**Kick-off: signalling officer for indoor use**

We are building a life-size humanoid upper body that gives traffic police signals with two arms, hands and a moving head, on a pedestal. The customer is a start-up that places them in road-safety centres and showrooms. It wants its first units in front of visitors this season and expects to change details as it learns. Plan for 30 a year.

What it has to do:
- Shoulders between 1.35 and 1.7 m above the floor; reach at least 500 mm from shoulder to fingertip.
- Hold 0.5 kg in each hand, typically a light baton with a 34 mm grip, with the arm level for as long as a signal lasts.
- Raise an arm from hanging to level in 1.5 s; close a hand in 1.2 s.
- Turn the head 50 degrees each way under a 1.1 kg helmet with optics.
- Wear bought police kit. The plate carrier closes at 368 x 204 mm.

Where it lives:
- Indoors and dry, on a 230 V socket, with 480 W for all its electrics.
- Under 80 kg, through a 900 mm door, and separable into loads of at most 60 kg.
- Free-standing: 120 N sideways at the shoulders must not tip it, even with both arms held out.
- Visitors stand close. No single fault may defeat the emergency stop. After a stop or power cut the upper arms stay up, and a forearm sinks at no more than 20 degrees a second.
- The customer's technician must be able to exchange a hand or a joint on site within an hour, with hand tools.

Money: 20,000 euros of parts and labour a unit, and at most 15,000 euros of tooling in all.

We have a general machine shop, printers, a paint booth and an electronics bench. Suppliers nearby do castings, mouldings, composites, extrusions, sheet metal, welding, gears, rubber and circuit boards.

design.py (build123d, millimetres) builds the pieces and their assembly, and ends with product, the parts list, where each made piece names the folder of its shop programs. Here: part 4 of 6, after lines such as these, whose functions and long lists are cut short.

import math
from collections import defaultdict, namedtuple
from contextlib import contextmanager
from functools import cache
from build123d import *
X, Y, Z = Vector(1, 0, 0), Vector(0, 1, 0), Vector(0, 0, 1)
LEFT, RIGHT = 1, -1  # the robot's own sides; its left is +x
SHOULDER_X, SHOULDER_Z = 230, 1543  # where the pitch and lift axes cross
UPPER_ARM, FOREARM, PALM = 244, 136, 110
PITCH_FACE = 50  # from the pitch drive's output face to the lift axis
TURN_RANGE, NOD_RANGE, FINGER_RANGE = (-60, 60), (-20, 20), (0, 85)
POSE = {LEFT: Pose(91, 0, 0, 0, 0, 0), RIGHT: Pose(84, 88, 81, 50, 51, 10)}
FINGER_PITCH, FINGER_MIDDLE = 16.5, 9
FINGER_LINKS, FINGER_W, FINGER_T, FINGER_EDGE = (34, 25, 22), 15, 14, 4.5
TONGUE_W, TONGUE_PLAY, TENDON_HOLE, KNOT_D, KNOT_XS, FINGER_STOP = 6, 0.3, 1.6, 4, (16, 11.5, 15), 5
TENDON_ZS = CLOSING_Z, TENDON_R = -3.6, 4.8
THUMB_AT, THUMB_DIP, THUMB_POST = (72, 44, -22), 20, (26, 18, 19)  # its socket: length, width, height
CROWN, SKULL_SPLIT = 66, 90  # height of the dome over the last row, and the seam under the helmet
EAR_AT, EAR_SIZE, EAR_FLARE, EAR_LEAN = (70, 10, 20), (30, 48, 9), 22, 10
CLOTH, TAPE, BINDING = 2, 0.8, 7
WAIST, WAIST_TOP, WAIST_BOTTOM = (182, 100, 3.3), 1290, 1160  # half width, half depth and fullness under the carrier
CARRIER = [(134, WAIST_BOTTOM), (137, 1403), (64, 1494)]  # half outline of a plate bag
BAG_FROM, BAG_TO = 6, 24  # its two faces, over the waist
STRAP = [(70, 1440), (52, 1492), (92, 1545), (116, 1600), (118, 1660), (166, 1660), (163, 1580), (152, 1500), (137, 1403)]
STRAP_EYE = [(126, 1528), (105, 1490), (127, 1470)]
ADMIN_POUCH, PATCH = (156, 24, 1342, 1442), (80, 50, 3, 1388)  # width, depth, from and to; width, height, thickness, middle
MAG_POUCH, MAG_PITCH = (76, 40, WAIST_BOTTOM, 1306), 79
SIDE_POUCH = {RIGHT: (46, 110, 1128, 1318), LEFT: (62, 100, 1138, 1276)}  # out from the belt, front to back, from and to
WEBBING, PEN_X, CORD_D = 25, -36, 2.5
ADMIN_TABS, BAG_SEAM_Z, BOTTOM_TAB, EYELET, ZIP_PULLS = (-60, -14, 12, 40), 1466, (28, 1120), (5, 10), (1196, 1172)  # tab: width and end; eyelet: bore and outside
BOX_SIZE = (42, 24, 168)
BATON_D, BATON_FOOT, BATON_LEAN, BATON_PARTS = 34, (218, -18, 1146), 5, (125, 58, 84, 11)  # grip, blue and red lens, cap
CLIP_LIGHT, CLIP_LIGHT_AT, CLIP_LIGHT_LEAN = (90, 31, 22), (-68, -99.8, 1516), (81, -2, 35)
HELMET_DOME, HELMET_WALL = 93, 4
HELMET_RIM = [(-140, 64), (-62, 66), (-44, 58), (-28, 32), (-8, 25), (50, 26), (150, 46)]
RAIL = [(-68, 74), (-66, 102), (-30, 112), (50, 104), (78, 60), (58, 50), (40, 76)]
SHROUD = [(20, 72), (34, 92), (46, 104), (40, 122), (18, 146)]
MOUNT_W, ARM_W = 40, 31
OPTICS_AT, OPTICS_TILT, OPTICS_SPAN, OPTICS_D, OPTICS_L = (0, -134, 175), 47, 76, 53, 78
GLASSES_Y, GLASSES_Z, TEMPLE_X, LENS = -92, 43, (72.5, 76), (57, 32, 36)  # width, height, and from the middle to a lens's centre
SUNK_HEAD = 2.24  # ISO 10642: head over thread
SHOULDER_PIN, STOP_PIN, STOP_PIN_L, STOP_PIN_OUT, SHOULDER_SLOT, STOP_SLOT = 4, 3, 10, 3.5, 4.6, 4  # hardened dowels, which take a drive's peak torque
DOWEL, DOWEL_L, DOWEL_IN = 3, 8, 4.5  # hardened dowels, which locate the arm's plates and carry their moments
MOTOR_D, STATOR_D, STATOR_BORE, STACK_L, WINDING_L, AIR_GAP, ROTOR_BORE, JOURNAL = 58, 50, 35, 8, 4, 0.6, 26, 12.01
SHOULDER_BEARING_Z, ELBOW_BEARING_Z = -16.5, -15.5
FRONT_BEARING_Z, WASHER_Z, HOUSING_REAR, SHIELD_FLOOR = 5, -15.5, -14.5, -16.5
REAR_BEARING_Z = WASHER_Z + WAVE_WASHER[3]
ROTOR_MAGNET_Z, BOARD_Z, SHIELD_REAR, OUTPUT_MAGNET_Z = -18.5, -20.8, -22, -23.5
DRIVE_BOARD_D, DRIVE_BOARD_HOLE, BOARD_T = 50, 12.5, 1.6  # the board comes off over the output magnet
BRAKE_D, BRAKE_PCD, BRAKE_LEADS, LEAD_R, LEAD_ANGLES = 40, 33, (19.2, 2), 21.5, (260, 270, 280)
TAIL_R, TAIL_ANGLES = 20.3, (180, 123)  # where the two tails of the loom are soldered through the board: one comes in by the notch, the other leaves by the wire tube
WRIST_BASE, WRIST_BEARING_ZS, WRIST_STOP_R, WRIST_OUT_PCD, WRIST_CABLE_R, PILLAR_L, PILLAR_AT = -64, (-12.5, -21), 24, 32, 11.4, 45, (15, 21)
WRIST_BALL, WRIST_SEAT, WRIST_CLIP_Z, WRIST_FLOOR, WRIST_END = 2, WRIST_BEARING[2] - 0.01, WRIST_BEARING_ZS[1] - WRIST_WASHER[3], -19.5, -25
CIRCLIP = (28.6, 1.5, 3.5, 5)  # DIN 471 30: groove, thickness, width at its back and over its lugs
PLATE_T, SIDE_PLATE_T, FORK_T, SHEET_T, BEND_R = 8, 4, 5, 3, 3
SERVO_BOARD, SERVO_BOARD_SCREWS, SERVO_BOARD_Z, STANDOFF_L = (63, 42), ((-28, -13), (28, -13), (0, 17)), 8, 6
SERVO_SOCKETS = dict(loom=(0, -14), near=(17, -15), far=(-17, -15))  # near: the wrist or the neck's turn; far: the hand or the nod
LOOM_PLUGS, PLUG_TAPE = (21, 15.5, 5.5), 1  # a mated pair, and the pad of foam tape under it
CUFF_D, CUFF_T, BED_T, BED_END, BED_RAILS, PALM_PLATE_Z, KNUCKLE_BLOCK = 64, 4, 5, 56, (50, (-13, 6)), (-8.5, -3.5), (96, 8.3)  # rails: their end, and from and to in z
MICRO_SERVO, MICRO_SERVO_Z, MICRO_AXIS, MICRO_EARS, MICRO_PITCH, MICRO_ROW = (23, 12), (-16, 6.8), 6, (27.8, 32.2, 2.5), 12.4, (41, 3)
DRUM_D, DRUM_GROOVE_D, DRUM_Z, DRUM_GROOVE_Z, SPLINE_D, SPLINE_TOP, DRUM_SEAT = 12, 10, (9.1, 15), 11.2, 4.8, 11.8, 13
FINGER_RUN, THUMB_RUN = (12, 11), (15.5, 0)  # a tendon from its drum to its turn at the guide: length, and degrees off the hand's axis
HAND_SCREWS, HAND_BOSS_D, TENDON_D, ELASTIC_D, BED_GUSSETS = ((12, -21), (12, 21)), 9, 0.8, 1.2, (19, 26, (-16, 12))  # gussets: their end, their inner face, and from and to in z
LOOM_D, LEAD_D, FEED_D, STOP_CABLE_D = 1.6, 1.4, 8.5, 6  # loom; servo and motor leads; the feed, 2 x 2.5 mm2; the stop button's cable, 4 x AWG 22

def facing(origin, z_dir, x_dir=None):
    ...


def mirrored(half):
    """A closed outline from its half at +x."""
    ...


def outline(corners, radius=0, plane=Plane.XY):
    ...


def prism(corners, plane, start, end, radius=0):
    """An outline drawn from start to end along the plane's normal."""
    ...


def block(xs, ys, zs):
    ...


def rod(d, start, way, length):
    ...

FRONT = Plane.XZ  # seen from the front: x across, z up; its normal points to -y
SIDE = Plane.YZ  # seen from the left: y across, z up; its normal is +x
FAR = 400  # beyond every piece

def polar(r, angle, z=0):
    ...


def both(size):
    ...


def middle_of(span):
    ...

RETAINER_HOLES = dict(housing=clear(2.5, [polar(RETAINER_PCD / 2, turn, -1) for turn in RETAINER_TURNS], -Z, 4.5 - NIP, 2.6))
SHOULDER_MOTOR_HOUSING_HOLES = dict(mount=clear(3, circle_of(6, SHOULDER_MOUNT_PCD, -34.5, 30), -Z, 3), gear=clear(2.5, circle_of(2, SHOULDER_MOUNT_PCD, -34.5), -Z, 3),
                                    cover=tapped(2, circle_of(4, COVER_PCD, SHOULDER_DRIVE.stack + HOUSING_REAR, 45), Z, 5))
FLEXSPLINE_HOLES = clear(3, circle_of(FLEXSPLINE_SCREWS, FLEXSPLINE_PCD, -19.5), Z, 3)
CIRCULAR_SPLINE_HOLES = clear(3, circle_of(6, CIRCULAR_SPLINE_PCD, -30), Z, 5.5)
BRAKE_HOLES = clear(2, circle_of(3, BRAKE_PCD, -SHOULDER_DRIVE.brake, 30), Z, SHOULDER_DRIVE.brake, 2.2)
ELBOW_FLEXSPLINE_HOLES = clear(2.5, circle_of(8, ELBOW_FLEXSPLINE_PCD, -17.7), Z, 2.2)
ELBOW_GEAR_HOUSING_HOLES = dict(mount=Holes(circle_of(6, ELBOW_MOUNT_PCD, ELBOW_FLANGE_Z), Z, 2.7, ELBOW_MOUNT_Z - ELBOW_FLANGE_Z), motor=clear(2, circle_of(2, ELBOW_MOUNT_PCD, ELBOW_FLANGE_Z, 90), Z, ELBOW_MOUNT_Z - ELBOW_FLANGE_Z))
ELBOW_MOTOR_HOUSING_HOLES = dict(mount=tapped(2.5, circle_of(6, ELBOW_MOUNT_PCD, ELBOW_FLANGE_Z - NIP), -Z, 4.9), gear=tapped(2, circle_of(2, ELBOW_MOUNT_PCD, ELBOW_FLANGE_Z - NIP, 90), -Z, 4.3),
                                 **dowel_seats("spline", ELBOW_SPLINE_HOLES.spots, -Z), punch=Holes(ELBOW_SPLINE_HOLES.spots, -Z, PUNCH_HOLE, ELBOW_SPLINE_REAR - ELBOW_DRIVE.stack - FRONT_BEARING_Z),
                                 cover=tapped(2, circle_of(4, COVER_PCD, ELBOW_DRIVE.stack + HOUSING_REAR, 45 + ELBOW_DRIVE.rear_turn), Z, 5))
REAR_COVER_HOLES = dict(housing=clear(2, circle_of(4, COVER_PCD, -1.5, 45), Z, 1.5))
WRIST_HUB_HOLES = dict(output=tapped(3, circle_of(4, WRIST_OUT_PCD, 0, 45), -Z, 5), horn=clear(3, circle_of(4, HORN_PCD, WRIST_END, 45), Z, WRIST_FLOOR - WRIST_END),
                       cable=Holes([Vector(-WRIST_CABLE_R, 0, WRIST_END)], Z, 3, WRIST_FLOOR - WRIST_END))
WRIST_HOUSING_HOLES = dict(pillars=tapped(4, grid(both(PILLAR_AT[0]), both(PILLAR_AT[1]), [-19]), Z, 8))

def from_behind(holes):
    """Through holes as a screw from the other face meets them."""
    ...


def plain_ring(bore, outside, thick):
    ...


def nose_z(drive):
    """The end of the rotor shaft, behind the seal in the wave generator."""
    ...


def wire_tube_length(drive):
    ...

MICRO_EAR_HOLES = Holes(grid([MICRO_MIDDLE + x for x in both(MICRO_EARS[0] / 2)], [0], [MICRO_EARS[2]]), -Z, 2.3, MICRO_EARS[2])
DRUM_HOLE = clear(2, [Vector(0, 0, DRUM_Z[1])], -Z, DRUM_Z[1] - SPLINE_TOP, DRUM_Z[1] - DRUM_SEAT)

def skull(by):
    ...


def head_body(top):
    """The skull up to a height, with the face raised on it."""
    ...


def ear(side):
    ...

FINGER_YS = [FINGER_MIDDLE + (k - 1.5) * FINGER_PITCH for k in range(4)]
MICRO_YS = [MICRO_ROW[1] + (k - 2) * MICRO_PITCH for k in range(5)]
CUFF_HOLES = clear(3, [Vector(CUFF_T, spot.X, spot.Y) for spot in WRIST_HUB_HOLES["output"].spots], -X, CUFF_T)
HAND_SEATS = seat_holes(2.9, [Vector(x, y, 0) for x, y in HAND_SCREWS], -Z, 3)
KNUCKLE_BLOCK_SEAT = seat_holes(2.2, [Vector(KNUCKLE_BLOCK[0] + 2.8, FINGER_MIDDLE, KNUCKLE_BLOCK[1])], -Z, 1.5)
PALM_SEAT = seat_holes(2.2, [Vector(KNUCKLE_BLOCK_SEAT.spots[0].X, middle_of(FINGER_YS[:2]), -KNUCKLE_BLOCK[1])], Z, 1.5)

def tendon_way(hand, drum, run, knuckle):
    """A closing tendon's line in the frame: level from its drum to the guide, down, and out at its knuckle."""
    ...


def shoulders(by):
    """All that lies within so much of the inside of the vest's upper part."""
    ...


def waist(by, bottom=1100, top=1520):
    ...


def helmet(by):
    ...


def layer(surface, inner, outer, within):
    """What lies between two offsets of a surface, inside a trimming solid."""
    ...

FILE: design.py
def make_plate_bag():
    """Front or back of the carrier; empty, and open below."""
    with BuildPart() as bag:
        add(layer(waist, BAG_FROM, BAG_TO - 5, prism(mirrored(CARRIER), FRONT, 0, FAR, 12)))
        padding = [(x - 7, z + (7 if z == WAIST_BOTTOM else -6)) for x, z in CARRIER]
        add(layer(waist, BAG_TO - 6, BAG_TO, prism(mirrored(padding), FRONT, 0, FAR, 12)))
        add(layer(waist, BAG_FROM + CLOTH, BAG_TO - CLOTH, prism(mirrored([(x - 9, z - 8) for x, z in CARRIER]), FRONT, 0, FAR, 10)), mode=Mode.SUBTRACT)
        add(block(both(FAR), (-FAR, 0), (BAG_SEAM_Z, BAG_SEAM_Z + CLOTH)) - waist(BAG_TO - TAPE), mode=Mode.SUBTRACT)
    return bag.part


def make_shoulder_strap():
    with BuildPart() as strap:
        add(layer(shoulders, CLOTH + TAPE, BAG_FROM, prism(STRAP, FRONT, -FAR, FAR) - prism(STRAP_EYE, FRONT, -FAR, FAR, 3)))
    return strap.part


def make_cummerbund():
    with BuildPart() as belt:
        add(waist(BAG_FROM, WAIST_BOTTOM, WAIST_TOP))
        for k in range(3):  # rows of webbing
            bottom = WAIST_BOTTOM + 5 + k * 47
            add(waist(BAG_FROM + CLOTH, bottom, bottom + WEBBING) & block((CARRIER[1][0] + 3, 172), (-FAR, FAR), (0, 2000)))
            add(waist(BAG_FROM + CLOTH, bottom, bottom + WEBBING) & block((-172, -CARRIER[1][0] - 3), (-FAR, FAR), (0, 2000)))
        add(waist(CLOTH), mode=Mode.SUBTRACT)
    return belt.part


def padded(xs, ys, zs, edge):
    shape = block(xs, ys, zs)
    return shape.fillet(edge, shape.edges())


BAG_FACE = -WAIST[1] - BAG_TO


def make_admin_pouch():
    width, depth, z0, z1 = ADMIN_POUCH
    face = BAG_FACE - depth + 3
    with BuildPart() as pouch:
        add(padded((-width / 2, width / 2), (face, BAG_FACE + 15), (z0, z1), 6))
        for x in ADMIN_TABS:  # loops and pull tabs along its mouth
            add(padded((x - 8, x + 8), (face - 2, face + 3), (z1 - 22, z1 + 10), 1.5))
        add(padded((-width / 2 + 8, width / 2 - 8), (face - 1, face + 4), (z0 + 8, z0 + 16), 0.8))
        add(block(both(width / 2 - 3), (face + 3, BAG_FACE - 1), (z0 + 3, z1 + 20)), mode=Mode.SUBTRACT)
        add(waist(BAG_TO), mode=Mode.SUBTRACT)
    return pouch.part


def make_loop_panel():
    """Hook-and-loop field beside the admin pouch, and the flap above the magazine pouches."""
    with BuildPart() as panel:
        half = ADMIN_POUCH[0] / 2
        field = prism(mirrored([(118, MAG_POUCH[3] + 2), (118, 1326), (108, 1340), (108, 1378), (half + 1, 1378), (half + 1, ADMIN_POUCH[2] - 1)]), FRONT, 0, FAR)
        add(layer(waist, BAG_TO, BAG_TO + 3, field))
    return panel.part


def make_chest_patch():
    width, height, thick, _ = PATCH
    with BuildPart() as patch:
        with BuildSketch(FRONT):
            RectangleRounded(width, height, 2.5)
        extrude(amount=thick)
        with BuildSketch(FRONT.offset(thick)):
            RectangleRounded(width - 4, height - 4, 1.5)
        extrude(amount=-0.5, mode=Mode.SUBTRACT)  # inside its rim
    return patch.part


def make_pen():
    with BuildPart() as pen:
        revolve(outline([(0, 0), (4.5, 0), (4.5, 118), (5.5, 118), (5.5, 134), (2.5, 136), (2.5, 146), (0, 146)], plane=FRONT), Axis.Z)
    return pen.part


def make_magazine_pouches():
    width, depth, z0, z1 = MAG_POUCH
    face = BAG_FACE - depth
    with BuildPart() as pouches:
        add(layer(waist, BAG_TO, BAG_TO + 3, block(both(MAG_PITCH + width / 2), (-FAR, 0), (z0 + 8, z1 - 2))))
        for x in (-MAG_PITCH, 0, MAG_PITCH):
            add(padded((x - width / 2 + 0.5, x + width / 2 - 0.5), (face, BAG_FACE + 15), (z0, z1), 7))
            for k in range(3):
                add(padded((x - width / 2 + 6, x + width / 2 - 6), (face - CLOTH, face + 3), (z0 + 14 + k * 46, z0 + 14 + k * 46 + WEBBING), 1))
            add(padded((x - width / 2 + 3, x + width / 2 - 3), (face + 3, BAG_FACE - 2.5), (z0 + 3, z1 + 10), 4), mode=Mode.SUBTRACT)
        for x in (0, MAG_PITCH):  # pull tabs of the two empty pouches
            add(padded((x - 9, x + 9), (face - 0.5, face + 2.5), (z1 - 14, z1 + 8), 1))
        add(block(both(BOTTOM_TAB[0] / 2), (BAG_FACE - 1 - CLOTH, BAG_FACE - 1), (BOTTOM_TAB[1], z0 + 1)))
        add(facing((0, face + 2.5, z0 + 8), -Y) * plain_ring(*EYELET, 3.5))
        add(rod(EYELET[0], (0, face - 2, z0 + 8), Y, 8), mode=Mode.SUBTRACT)
        add(waist(BAG_TO), mode=Mode.SUBTRACT)
    return pouches.part

def make_white_box():
    width, depth, height = BOX_SIZE
    with BuildPart() as box:
        Box(width, depth, height, align=(Align.CENTER, Align.MIN, Align.MIN))
        fillet(box.edges(), 4)
    return box.part


def side_pouch(side):
    out, length, z0, z1 = SIDE_POUCH[side]
    belt = WAIST[0] + BAG_FROM
    xs = lambda near, far: sorted((side * (belt + near), side * (belt + far)))
    with BuildPart() as pouch:
        add(padded(xs(-8, out), (-length / 2, length / 2), (z0, z1), 12))
        add(padded(xs(out - 16, out - 11), (-length / 2 - 2, length / 2 + 2), (z0 + 6, z1 - 6), 2))  # zip
        for k in range(2):
            add(padded(xs(out - 3, out + CLOTH), (-length / 2 + 12, length / 2 - 12), (z0 + 30 + 50 * k, z0 + 30 + 50 * k + WEBBING), 1))
        if side == RIGHT:
            add([padded(xs(out - 17, out - 8), (-length / 2 - 8, -length / 2 - 1), (z - 9, z + 9), 3) for z in ZIP_PULLS])
        add(waist(BAG_FROM), mode=Mode.SUBTRACT)
        inside = padded(xs(CLOTH, out - CLOTH), both(length / 2 - CLOTH), (z0 + CLOTH, z1 - CLOTH), 12 - CLOTH)
        if side == LEFT:  # a sleeve for the baton
            inside = inside - BATON_PLACE * rod(BATON_D + 2 * CLOTH, (0, 0, -CLOTH), Z, 200) + BATON_PLACE * rod(BATON_D, (0, 0, 0), Z, 200)
        add([inside, rod(6, (side * (belt + out / 2), length / 4, z0 - 1), Z, 5)], mode=Mode.SUBTRACT)  # with a drain eyelet
    return pouch.part


def make_left_side_pouch():
    return side_pouch(LEFT)


def make_right_side_pouch():
    return side_pouch(RIGHT)


BATON_PLACE = Pos(BATON_FOOT) * Rot(0, BATON_LEAN, 0)


def baton_part(k, d=BATON_D):
    with BuildPart() as part:
        add(rod(d, (0, 0, sum(BATON_PARTS[:k])), Z, BATON_PARTS[k]))
        if k == len(BATON_PARTS) - 1:
            fillet(part.edges().filter_by(GeomType.CIRCLE).sort_by(Axis.Z)[-1], 4)
    return part.part


def make_baton_grip():
    return baton_part(0)


def make_baton_blue_lens():
    return baton_part(1)


def make_baton_red_lens():
    return baton_part(2)


def make_baton_cap():
    return baton_part(3)


def make_clip_light_base():
    length, width, _ = CLIP_LIGHT
    with BuildPart() as base:
        with BuildSketch():
            RectangleRounded(length, width, 10)
        extrude(amount=5)
        add(prism([(16, 1), (16, -3.6), (-20, -3.6), (-20, -2.8), (15, -2.8), (15, 1)], FRONT, -6, 6))  # spring clip, behind the strap
    return base.part


def clip_light_lens():
    length, width, height = CLIP_LIGHT
    with BuildPart() as lens:
        with BuildSketch(Plane.XY.offset(5)):
            RectangleRounded(length, width, 10)
        extrude(amount=height - 5)
        fillet(lens.edges().group_by(Axis.Z)[-1], 8)
        split(bisect_by=Plane.YZ)
    return lens.part


def make_clip_light_red_lens():
    return clip_light_lens()


def make_clip_light_blue_lens():
    return clip_light_lens()


def above_rim(rise):
    line = [(y, z + rise) for y, z in HELMET_RIM]
    return prism([*line, (line[-1][0], FAR), (line[0][0], FAR)], SIDE, -FAR, FAR, 12)


def make_helmet_shell():
    with BuildPart() as shell:
        add(layer(helmet, -HELMET_WALL, 0, above_rim(5)))
    return shell.part


def make_helmet_rim():
    with BuildPart() as rim:
        add(layer(helmet, -HELMET_WALL - 1, 1.5, above_rim(0) - (above_rim(5) + block((-FAR, FAR), (-FAR, FAR), (100, 2 * FAR)))))
    return rim.part


def make_helmet_pad():
    with BuildPart() as pad:
        add(helmet(-HELMET_WALL) & rod(120, (0, 9, 115), Z, 100))
        add(skull(0), mode=Mode.SUBTRACT)
    return pad.part


def helmet_rail(side):
    span = sorted((0, side * FAR))
    with BuildPart() as rail:
        add(layer(helmet, 0, 7, prism(RAIL, SIDE, *span, 4)))
        add(padded(sorted((side * 99, side * 112)), (-52, -24), (76, 112), 3) - helmet(3))  # slider for a lamp
        add(prism([(-16, 86), (-16, 96), (40, 94), (40, 84)], SIDE, *span) - helmet(4), mode=Mode.SUBTRACT)  # its groove
    return rail.part


def make_left_rail():
    return helmet_rail(LEFT)


def make_right_rail():
    return helmet_rail(RIGHT)


def helmet_trim(side):
    with BuildPart() as trim:
        add(layer(helmet, 0, 3, prism([(-58, 122), (-50, 160), (5, 166), (5, 128)], SIDE, *sorted((0, side * FAR)), 8)))
    return trim.part


def make_left_trim():
    return helmet_trim(LEFT)


def make_right_trim():
    return helmet_trim(RIGHT)


def helmet_patch(side):
    with BuildPart() as patch:
        add(layer(helmet, 0, 2, prism([(side * 47, 78), (side * 76, 78), (side * 76, 96), (side * 49, 100)], FRONT, 0, FAR, 3)))
    return patch.part


def make_left_helmet_patch():
    return helmet_patch(LEFT)


def make_right_helmet_patch():
    return helmet_patch(RIGHT)


def make_shroud():
    with BuildPart() as shroud:
        add(layer(helmet, 0, 4, prism(mirrored(SHROUD), FRONT, 0, FAR, 4)))
        add(padded((-MOUNT_W / 2, MOUNT_W / 2), (-128, -85), (73, 104), 3) - helmet(2))  # socket of the mount
        for x in (-33, 33):
            add(rod(9, (x, -106, 112), Y, 20) - helmet(2))  # screw bosses
    return shroud.part


def make_mount_arm():
    _, y, z = OPTICS_AT
    with BuildPart() as arm:
        add(prism([(-127, 104), (-111, 104), (-112, 128), (-110, z + 4), (y + 4, z), (-130, 122)], SIDE, -ARM_W / 2, ARM_W / 2, 2))
        add(rod(16, (-MOUNT_W / 2, -120, 114), X, MOUNT_W))  # hinge
        add(rod(24, (ARM_W / 2 + 2, -119, 128), X, 9))  # tilt knob
        add(rod(8, (0, -119, 128), X, MOUNT_W / 2))
        add(OPTICS_PLACE * make_binoculars(), mode=Mode.SUBTRACT)
    return arm.part


OPTICS_PLACE = Pos(OPTICS_AT) * Rot(OPTICS_TILT - 90, 0, 0)  # z runs from the eyepieces to the objectives


@cache
def make_binoculars():
    r, length = OPTICS_D / 2, OPTICS_L
    barrel = [(0, -5), (7.5, -5), (7.5, -9), (16, -9), (18, -7), (18, 1), (r - 3, 1), (r - 3, 30), (r - 5, 30), (r - 5, 33), (r - 3, 33), (r - 3, 48), (r - 5, 48), (r - 5, 51), (r - 2, 51),
              (r - 2, 62), (r - 4, 62), (r - 4, 65), (r - 2, 65), (r - 2, length), (r - 6, length), (r - 6, length - 5), (0, length - 5)]
    with BuildPart() as optics:
        revolve(outline([(u + OPTICS_SPAN / 2, v) for u, v in barrel], plane=FRONT), Axis((OPTICS_SPAN / 2, 0, 0), Z))
        with BuildSketch():  # focusing ring
            with Locations((OPTICS_SPAN / 2, 0)):
                Circle(r)
                with PolarLocations(r + 9, 10):
                    Circle(10.5, mode=Mode.SUBTRACT)
        extrude(amount=14)
        mirror(about=Plane.YZ)
        add(padded(both(OPTICS_SPAN / 2), (-12, 15), (4, 48), 3))  # bridge
    return optics.part


def make_eyepiece_lens():
    with BuildPart() as lens:
        add(rod(15, (0, 0, -5), -Z, 3))
        fillet(lens.edges().filter_by(GeomType.CIRCLE).sort_by(Axis.Z)[0], 2)
    return lens.part


def lens_outline(grow):
    width, height, x = LENS
    u, v = width / 2 + grow, height / 2 + grow
    return [(x - u, GLASSES_Z + v), (x - u + 7, GLASSES_Z - v), (x + u - 3, GLASSES_Z - v + 1), (x + u, GLASSES_Z + v)]


def wrapped(front, back):
    """The curved front of the glasses, between two depths."""
    radius = 260
    ring = lambda depth: rod(2 * (radius - depth), (0, GLASSES_Y + radius, 0), Z, 100)
    return (ring(front) - ring(back)) & block((-FAR, FAR), (-FAR, 0), (0, 100))


def make_glasses_frame():
    """It sits on the nose and the ears."""
    top = GLASSES_Z + LENS[1] / 2 + 4
    x, y, z = EAR_AT
    with BuildPart() as frame:
        add(wrapped(0, 4) & (prism(lens_outline(3), FRONT, 0, FAR, 8) + block((0, TEMPLE_X[1]), (-FAR, 0), (top - 10, top))))
        add(prism(lens_outline(0), FRONT, 0, FAR, 6), mode=Mode.SUBTRACT)
        add(prism([(-80, top - 2), (y - 8, top - 4), (y + 22, top - 16), (y + 22, z + 21), (y - 8, z + 21), (y - 26, top - 12), (-80, top - 11)], SIDE, *TEMPLE_X) - ear(LEFT))
        mirror(about=Plane.YZ)
        add(block(both(4), (GLASSES_Y + 1, GLASSES_Y + 12), (top - 17, top - 8)) - head_body(SKULL_SPLIT))  # nose pad
    return frame.part


def glasses_lens(side):
    with BuildPart() as lens:
        add(wrapped(1, 3) & prism([(side * x, z) for x, z in lens_outline(0)], FRONT, 0, FAR, 6))
    return lens.part


def make_left_lens():
    return glasses_lens(LEFT)


def make_right_lens():
    return glasses_lens(RIGHT)


# ================================================================ putting it together
# Each copy is entered once, in the order of assembly, with its body and the way it comes from.

PLACES, BODIES = defaultdict(list), defaultdict(list)
JOINS, JOINTS, COUPLES, DRIVES, CABLES, TOOLS, STEPS = [], [], [], [], [], [], [[]]
SCREW_STANDARDS = {"Cap": "ISO4762 M", "Button": "ISO7380 M", "Countersunk": "ISO10642 M", "Tapping": "TAPPING "}
SIDES = {LEFT: "left", RIGHT: "right"}
DIGITS = ("little finger", "ring finger", "middle finger", "index finger", "thumb")
FRAME = "trunk"


def point(place, *at):
    return (place * Pos(*at)).position


def heading(place, *way):
    return (point(place, *way) - place.position).normalized()


def copies(name, piece):
    return [place * piece for place in PLACES[name]]


def enter(name, place, body):
    PLACES[name].append(place)
    label = f"{name}-{len(PLACES[name])}"
    BODIES[body].append(label)
    return label


def step(labels, place, way, travel):
    STEPS[-1].append({"put": labels, "from": heading(place, way), "travel": travel})
    return labels


def fit(name, place, body, way=Z, travel=100, **joined):
    """One copy; joined names the copy that it is pressed, glued or welded to."""
    label, = step([enter(name, place, body)], place, way, travel)
    JOINS.extend([label, other, how] for how, other in joined.items())
    return label


def fit_unit(place, parts, way=Z, travel=100):
    """The parts of one bought unit, each with its body, and its own place if it is turned."""
    return step([enter(name, own[0] if own else place, body) for name, body, *own in parts], place, way, travel)


def fit_each(name, holes, place, body, lift=0, travel=20, singly=False):
    """A copy in each hole, with its z axis pointing out of it; singly, where they stand round something."""
    labels = [enter(name, place * facing(spot + holes.way * (holes.recess[1] - lift), -holes.way), body) for spot in holes.spots]
    for some in ([[label] for label in labels] if singly else [labels]):
        step(some, place, -holes.way, travel)
    return labels


def screw(kind, size, length, holes, place, body, singly=False):
    below = (holes.sink - SUNK_HEAD * size) / 2 if kind == "Countersunk" else 0
    return fit_each(f"{kind} screw {'' if kind == 'Tapping' else 'M'}{size}x{length}", holes, place, body, -below, length + min(holes.recess[1], 30) + 2, singly)


def pin(holes, place, body, host):
    name = "Shoulder stop pin" if holes.d > STOP_PIN else "Stop pin"
    JOINS.extend([label, host, "press"] for label in fit_each(name, holes, place, body, STOP_PIN_OUT - STOP_PIN_L))


def dowels(groups, place, body, host):
    """A round dowel locates the piece. The second of a pair only keeps it from turning, and is a diamond pin, with its lands across the line between them."""
    for title, seat in groups.items():
        if title.startswith("dowel"):
            labels = [enter("Dowel pin", place * facing(seat.spots[0] + seat.way * DOWEL_IN, -seat.way), body)]
            if second := groups.get(title.replace("dowel", "diamond")):
                labels.append(enter("Diamond pin", place * facing(second.spots[0] + seat.way * DOWEL_IN, -seat.way, seat.spots[0] - second.spots[0]), body))
            JOINS.extend([label, host, "press"] for label in step(labels, place, -seat.way, 10))


def with_dowels(name, holes, place, body):
    """A piece with all its dowels pressed in."""
    host = fit(name, place, body)
    dowels(holes, place, body, host)
    return host


@contextmanager
def aside(name, place, way, travel):
    """What is entered inside is built on the bench, and then put on as one."""
    STEPS.append([])
    yield
    steps = STEPS.pop()
    STEPS[-1].append({"group": name, "steps": steps})
    step(["@" + name], place, way, travel)


def hinge(name, on, moves, place, axis, span=None, posed=0):
    JOINTS.append({"name": name, "type": "hinge", "on": on, "moves": moves, "at": place.position, "axis": heading(place, axis)} | ({"range": [end - posed for end in span]} if span else {}))


def along(body, place, *rows):
    """Points of a cable: x, y, z and the way it runs there."""
    return [[body, point(place, *row[:3]), heading(place, *row[3:])] for row in rows]


def cable(d, through, finish="black rubber"):
    CABLES.append({"d": d, "finish": finish, "through": through})


def backward(through):
    return [[body, at, -way] for body, at, way in reversed(through)]


def motor(drive, name, fixed, turned, on, moves, rear):
    """From the motor housing back to the cover, on a drive whose gearing is in. Gives stator, rotor and wave generator."""
    kind, rotor_body = drive.name, name + " rotor"
    front, shield = fixed * Pos(0, 0, drive.stack), rear * Pos(0, 0, drive.brake)
    with aside(name + " motor", fixed, -Z, 90):  # for each press the shaft's other end stands on the anvil, so no force passes through a bearing
        housing = fit(kind + " motor housing", fixed, on)
        if not drive.brake:
            dowels(ELBOW_MOTOR_HOUSING_HOLES, fixed, on, housing)
        stator = fit("Stator", shield, on, -Z, glue=housing)
        with aside(name + " shaft", fixed, -Z, 60):
            shaft = fit(kind + " rotor shaft", front, rotor_body)
            rotor = fit("Rotor", front, rotor_body, -Z, glue=shaft)
            for z, way in ((FRONT_BEARING_Z, Z), (REAR_BEARING_Z, -Z)):
                _, inner = fit_unit(front * Pos(0, 0, z), [("Rotor bearing outer", on), ("Rotor bearing inner", rotor_body)], way)
                JOINS.append([inner, shaft, "press"])
        fit("Wave washer", shield * Pos(0, 0, WASHER_Z), on, -Z)
        end_shield = fit(kind + " end shield", shield, on, -Z)
        if drive.brake:
            brake = shield * Pos(0, 0, SHIELD_FLOOR)
            _, disc = fit_unit(brake, [("Brake body", on), ("Brake disc", rotor_body)], -Z)
            JOINS.append([disc, shaft, "press"])
            screw("Cap", 2, 12, BRAKE_HOLES, brake, on)
            for x, y in ((BRAKE_LEADS[0], y) for y in both(BRAKE_LEADS[1])):
                cable(1, along(on, rear, (x, y, SHIELD_FLOOR, 0, 0, -1), (x, y, BOARD_Z + BOARD_T, 0, 0, -1)), "red plastic")
        nose = fit("Wave generator" if drive.brake else "Elbow wave generator", fixed, rotor_body, press=shaft)
        fit("Tube seal", fixed * Pos(0, 0, nose_z(drive)), rotor_body, travel=10, press=nose)
    screw("Cap", *((2.5, 8, from_behind(SHOULDER_MOTOR_HOUSING_HOLES["gear"])) if drive.brake else (2, 12, from_behind(ELBOW_GEAR_HOUSING_HOLES["motor"]))), fixed, on)
    fit("Rotor magnet", rear * Pos(0, 0, ROTOR_MAGNET_Z), rotor_body, -Z, glue=shaft)
    tube = fit(kind + " wire tube", turned * Pos(0, 0, -wire_tube_length(drive)), moves, glue=f"{kind} hub-{len(PLACES[kind + ' hub'])}")
    fit("Drive board", rear * Pos(0, 0, BOARD_Z + BOARD_T) * Rot(180, 0, 0), on, glue=end_shield)  # bedded on its rim in silicone, which peels off
    fit("Output magnet", rear * Pos(0, 0, OUTPUT_MAGNET_Z), moves, -Z, glue=tube)
    cover = rear * Pos(0, 0, SHIELD_REAR)
    fit("Rear cover", cover, on, -Z)
    screw("Cap", 2, 14 + drive.brake, REAR_COVER_HOLES["housing"], cover, on)
    for lead in (polar(LEAD_R, angle) for angle in LEAD_ANGLES):  # sleeved where they pass the shield; the sleeving isn't drawn
        cable(LEAD_D, along(on, rear, (lead.X, lead.Y, drive.brake - STACK_L - WINDING_L, 0, 0, -1), (lead.X, lead.Y, BOARD_Z + BOARD_T, 0, 0, -1)), "yellow plastic")
    return stator, rotor, nose


def drive_unit(drive, name, fixed, turned, on, moves, axis, span, posed, notch=180):
    """A drive and its joint. fixed and turned place its two sides; axis is +1 or -1 along their z; notch is the way its cable comes in. Gives the place of its rear end."""
    rear = fixed * Pos(0, 0, drive.stack - drive.brake) * Rot(0, 0, notch - 180)
    if drive.brake:
        fit("Shoulder gear housing", fixed, on)
        _, inner, _ = fit_unit(fixed * Pos(0, 0, SHOULDER_BEARING_Z), [("Shoulder bearing outer", on), ("Shoulder bearing inner", moves), ("Shoulder bearing seal", on)])
        fit("Retainer", fixed, on)
        screw("Cap", 2.5, 6, RETAINER_HOLES["housing"], fixed, on)
        fit("Shoulder hub", turned, moves, glue=inner)
        output = fit("Flexspline", turned, moves, -Z)
        screw("Cap", 3, 8, FLEXSPLINE_HOLES, turned, moves)
        fit("Circular spline", fixed, on, -Z)
        screw("Cap", 3, 10, CIRCULAR_SPLINE_HOLES, fixed, on)
    else:
        fit("Elbow gear housing", fixed, on)
        _, inner, _ = fit_unit(fixed * Pos(0, 0, ELBOW_BEARING_Z), [("Elbow bearing outer", on), ("Elbow bearing inner", moves), ("Elbow bearing seal", on)], -Z)
        fit("Clamp sleeve", fixed, on, -Z)
        fit("Elbow hub", turned, moves, glue=inner)
        output = fit("Elbow flexspline", turned, moves, -Z)
        screw("Cap", 2.5, 8, ELBOW_FLEXSPLINE_HOLES, turned, moves)
        fit("Elbow circular spline", fixed, on, -Z)
    stator, rotor, gear = motor(drive, name, fixed, turned, on, moves, rear)
    hinge(name, on, moves, fixed, axis * Z, span, posed)
    hinge(name + " rotor", on, name + " rotor", fixed, axis * Z)
    COUPLES.append({"follows": name + " rotor", "drive": name, "ratio": -drive.ratio, "between": [gear, output], "unit": True})
    DRIVES.append({"joint": name, "by": [stator, rotor], "rated": drive.rated, "peak": drive.peak, "speed": drive.speed, "brake": bool(drive.brake)})
    return rear


def into_drive(body, rear):
    return along(body, rear, (-TAIL_R - 5, 0, BOARD_Z - 5, 1, 0, 0), (-TAIL_R, 0, BOARD_Z, 0, 0, 1))


def through_drive(body, rear):
    """From the board round a loop in the stub, and forward into the wire tube. The joint's turn is spread over loop and tube, 85 to 100 long."""
    low = BOARD_Z - 4.85
    return along(body, rear * Rot(0, 0, TAIL_ANGLES[1]), (TAIL_R, 0, BOARD_Z, 0, 0, -1), (TAIL_R - 5, 0, low, -1, 0, 0), (8.7, 0, low, -1, 0, 0), (3.7, 0, low - 5, 0, 0, -1),
                 (3.7, 0, -33, 0, 0, -1), (-1.3, 0, -38, -1, 0, 0), (-6.3, 0, -33, 0, 0, 1), (-1.9, 0, -22.5, 0, 0, 1))


def loom_plugs(place, body, host, way):
    """The tails of two drives meet outside them, so a drive is changed without being opened. Gives the ends of both tails."""
    fit("Loom plugs", place, body, way, 25, glue=host)
    return [along(body, place, (x, 0, PLUG_TAPE + 2.3, 1, 0, 0)) for x in both(LOOM_PLUGS[0] / 2)]


def servo_drive(name, case, horn, speed, rated=1.5, peak=4):
    DRIVES.append({"joint": name, "by": [case, horn], "rated": rated, "peak": peak, "speed": speed})


def swivel(name, fixed, turned, on, moves, span, posed, speed, holes, thick):
    """A wrist or the neck's turn, on the plate that was entered last. Gives the lead that passes it, in a slack bow, as far as the hub's mouth."""
    base = fixed * Pos(0, 0, WRIST_BASE)
    case, horn = fit_unit(base, [("Bus servo", on), ("Servo horn", moves, turned * Pos(0, 0, WRIST_BASE))])
    screw("Countersunk", 2.5, 8 if thick < PLATE_T else 12, holes["servo"], base, on)
    with aside(name + " bearing", fixed, Z, 80):
        housing = fit("Wrist housing", fixed, on)
        for z, way in zip(WRIST_BEARING_ZS, (Z, -Z)):
            outer, _ = fit_unit(fixed * Pos(0, 0, z), [("Wrist bearing outer", on), ("Wrist bearing inner", moves)], way)
            JOINS.append([outer, housing, "press"])
        fit("Wrist hub", turned, moves)
        fit("Wrist wave washer", turned * Pos(0, 0, WRIST_CLIP_Z), moves, -Z)
        fit("Shaft circlip", turned * Pos(0, 0, WRIST_CLIP_Z - CIRCLIP[1]), moves, -Z)
        fit_each("Pillar", WRIST_HOUSING_HOLES["pillars"], fixed, on)
    screw("Cap", 3, 8, from_behind(WRIST_HUB_HOLES["horn"]), turned, moves)
    screw("Button", 4, 12 if thick < PLATE_T else 16, holes["pillars"], base, on)
    hinge(name, on, moves, fixed, Z, span, posed)
    servo_drive(name, case, horn, speed)
    low = WRIST_BASE + 5.5
    return (along(on, fixed, (24, 14, low, -1, 0, 0), (-8, 14, low, -1, 0, 0), (-17, 5, low, -0.4, -1, 0))
            + along(moves, fixed * Rot(0, 0, posed / 2), (-31, -7, -45, 0, 0, 1))
            + along(moves, turned, (-15.6, 0, -27.2, 1, 0, 0), (-11.1, 0, -22.7, 0, 0, 1), (-11, 0, -19, 0.1, 0, 1), (0, 0, -4, 0, 0, 1)))


def board_on_standoffs(name, holes, place, body):
    """place: the middle of the board's underside."""
    fit_each("Board standoff", holes, place, body, -BOARD_T - STANDOFF_L)
    fit(name, place, body, travel=30)
    screw("Cap", 2.5, 5, holes, place, body)


def out_of_socket(body, board, name):
    x, y = SERVO_SOCKETS[name]
    return along(body, board, (x, y, BOARD_T, 0, 0, 1), (x, y, BOARD_T + 8, 0, 0, 1))


def over_the_edge(body, board, name, edge, thick):
    """A servo lead from its socket, round the edge of the board and of the plate that it stands on."""
    x, y = SERVO_SOCKETS[name]
    across = Vector(-x / 4, -edge - y)
    turn, back = Vector(x, y) + across / 2, Vector(x, y) + across
    return out_of_socket(body, board, name) + along(body, board, (turn.X, turn.Y, BOARD_T + 8 + across.length / 2, *across), (back.X, back.Y, BOARD_T + 8, 0, 0, -1), (back.X, back.Y, 1 - STANDOFF_L - thick, 0, 0, -1))


def finger(name, hand_body_name, hand, knuckle, links, bend, drum_place):
    """Links pinned together on the bench, their hinges, the tendon from the drum and the elastic cord."""
    places, bodies, labels = [], [f"{name} {link.split()[1]}" for link, _ in links], []
    with aside(name, knuckle, X, 30):
        for (link, length), body, before in zip(links, bodies, [hand_body_name, *bodies]):
            place = (places[-1] * Pos(links[len(places) - 1][1], 0, 0) if places else knuckle) * Rot(0, bend, 0)
            labels.append(fit(link, place, body, X, 30))
            if places:
                fit("Finger pin", place * facing((0, 0.5 - FINGER_W / 2, 0), Y), before, travel=20, press=labels[-2])
            places.append(place)
            hinge(body, before, body, place, Y, FINGER_RANGE, bend)
            COUPLES.append({"follows": body, "drive": name, "ratio": 1 / drum_turns(len(links)), "cable": True})  # like springs share the tendon's travel equally
    root, wrap, thumb = FINGER_T / 2 + 1, (DRUM_GROOVE_D + TENDON_D) / 2, len(links) < len(FINGER_LINKS)
    way = tendon_way(hand, drum_place, THUMB_RUN if thumb else FINGER_RUN, knuckle)
    for z, d in zip(TENDON_ZS, (TENDON_D, ELASTIC_D)):
        through = []
        if z == CLOSING_Z:  # it is wound a full turn on its drum, and drawn with a quarter
            through += along(name + " drum", drum_place, (-wrap, 0, DRUM_GROOVE_Z, 0, -hand, 0)) + along(hand_body_name, HERE, *((*(edge @ 0), *(edge % 0)) for edge in way.order_edges()))
        elif thumb:
            through += along(hand_body_name, knuckle, (-12.5, 0, z, 1, 0, 0))
        else:
            through += along(hand_body_name, knuckle, (KNUCKLE_BLOCK[0] - PALM - 1, 0, z, 1, 0, 0))
        through += along(hand_body_name, knuckle, (-root, 0, z, 1, 0, 0))
        for (link, length), body, place in zip(links, bodies, places):
            through += along(body, place * Rot(0, -bend / 2, 0), (0, 0, z, 1, 0, 0)) if z > 0 else []
            through += along(body, place, (root, 0, z, 1, 0, 0), (KNOT_XS[-1] - 1 if body == bodies[-1] else length - root, 0, z, 1, 0, 0))
        cable(d, through, "white plastic")


def drum_turns(joints):
    """Degrees of the drum for one degree of each of a finger's joints, over their whole range."""
    shut, mouth = math.radians(FINGER_RANGE[1]), FINGER_T / 2 + 0.5
    taken_up = 2 * (mouth * (1 - math.cos(shut / 2)) - CLOSING_Z * math.sin(shut / 2))
    return round(joints * taken_up / shut * 2 / (DRUM_GROOVE_D + TENDON_D), 1)


def build_hand(side, place, bus):
    word, pose, body = SIDES[side], POSE[side], SIDES[side] + " hand"
    flip = lambda holes: holes._replace(spots=[Vector(spot.X, -side * spot.Y, spot.Z) for spot in holes.spots])
    frame = fit(word.title() + " hand frame", place, body, X, 30)
    screw("Cap", 3, 8, CUFF_HOLES, place, body)
    links, digits = list(zip(("Finger root", "Finger middle", "Finger tip"), FINGER_LINKS)), []
    thumb = place * Pos(THUMB_AT[0], -side * THUMB_AT[1], THUMB_AT[2]) * Rot(0, THUMB_DIP, 0)
    knuckles = [place * Pos(PALM, -side * y, 0) for y in FINGER_YS] + [thumb]
    for digit, y, knuckle in zip(DIGITS, MICRO_YS, knuckles):
        name, servo = f"{word} {digit}", place * Pos(MICRO_ROW[0], -side * y, 0)
        own, bend = (links[1:], pose.thumb) if knuckle is thumb else (links, pose.fingers)
        case, spline = fit_unit(servo, [("Micro servo", body), ("Micro servo spline", name + " drum")], travel=40)
        screw("Tapping", 2.2, 8, MICRO_EAR_HOLES, servo, body)
        fit("Drum", servo, name + " drum", travel=20, press=spline)
        screw("Cap", 2, 5, DRUM_HOLE, servo, name + " drum")
        hinge(name, body, name + " drum", servo, -side * Z, [end * drum_turns(len(own)) for end in FINGER_RANGE], bend * drum_turns(len(own)))
        DRIVES.append({"joint": name, "by": [case, spline], "rated": 0.1, "peak": 0.3, "speed": 300})
        digits.append((name, body, side, knuckle, own, bend, servo))
    fit(word.title() + " palm cover", place, body, -Z, 30)
    screw("Tapping", 2.2, 6.5, flip(PALM_SEAT), place, body)
    for digit in reversed(digits):
        finger(*digit)
    fit("Finger pin", thumb * facing((0, side * (FINGER_W / 2 - 0.5), 0), -side * Y), body, travel=20, press=frame)
    fit("Knuckle pin", knuckles[0] * facing((0, side * (FINGER_W / 2 - 0.25), 0), -side * Y), body, -Z, 70, press=frame)
    fit(word.title() + " back cover", place, body, Z, 50)
    screw("Tapping", 2.9, 16, HAND_SEATS, place, body)
    screw("Tapping", 2.2, 6.5, flip(KNUCKLE_BLOCK_SEAT), place, body)
    back = MICRO_ROW[0] + MICRO_AXIS - MICRO_SERVO[0]
    cable(LEAD_D, bus + along(body, place, (9, 0, -7, 1, 0, -0.6), (back, -side * MICRO_ROW[1], -13, 1, 0, 0)))
    for y in (-side * middle_of(pair) for pair in zip(MICRO_YS, MICRO_YS[1:])):
        cable(1, along(body, place, (back, y - 3.6, -10, -1, 0, 0), (back - 3.6, y, -10, 0, 1, 0), (back, y + 3.6, -10, 1, 0, 0)))
    TOOLS.append({"on": frame, "at": point(place, PALM - 15, -side * FINGER_MIDDLE, -30), "payload_kg": 0.5})


def shoulder_place(side):
    return Pos(side * SHOULDER_X, 0, SHOULDER_Z) * Rot(0, 0, 90 - 90 * side)


def pitch_place(side):
    return shoulder_place(side) * facing((-PITCH_FACE, 0, 0), X, Y)
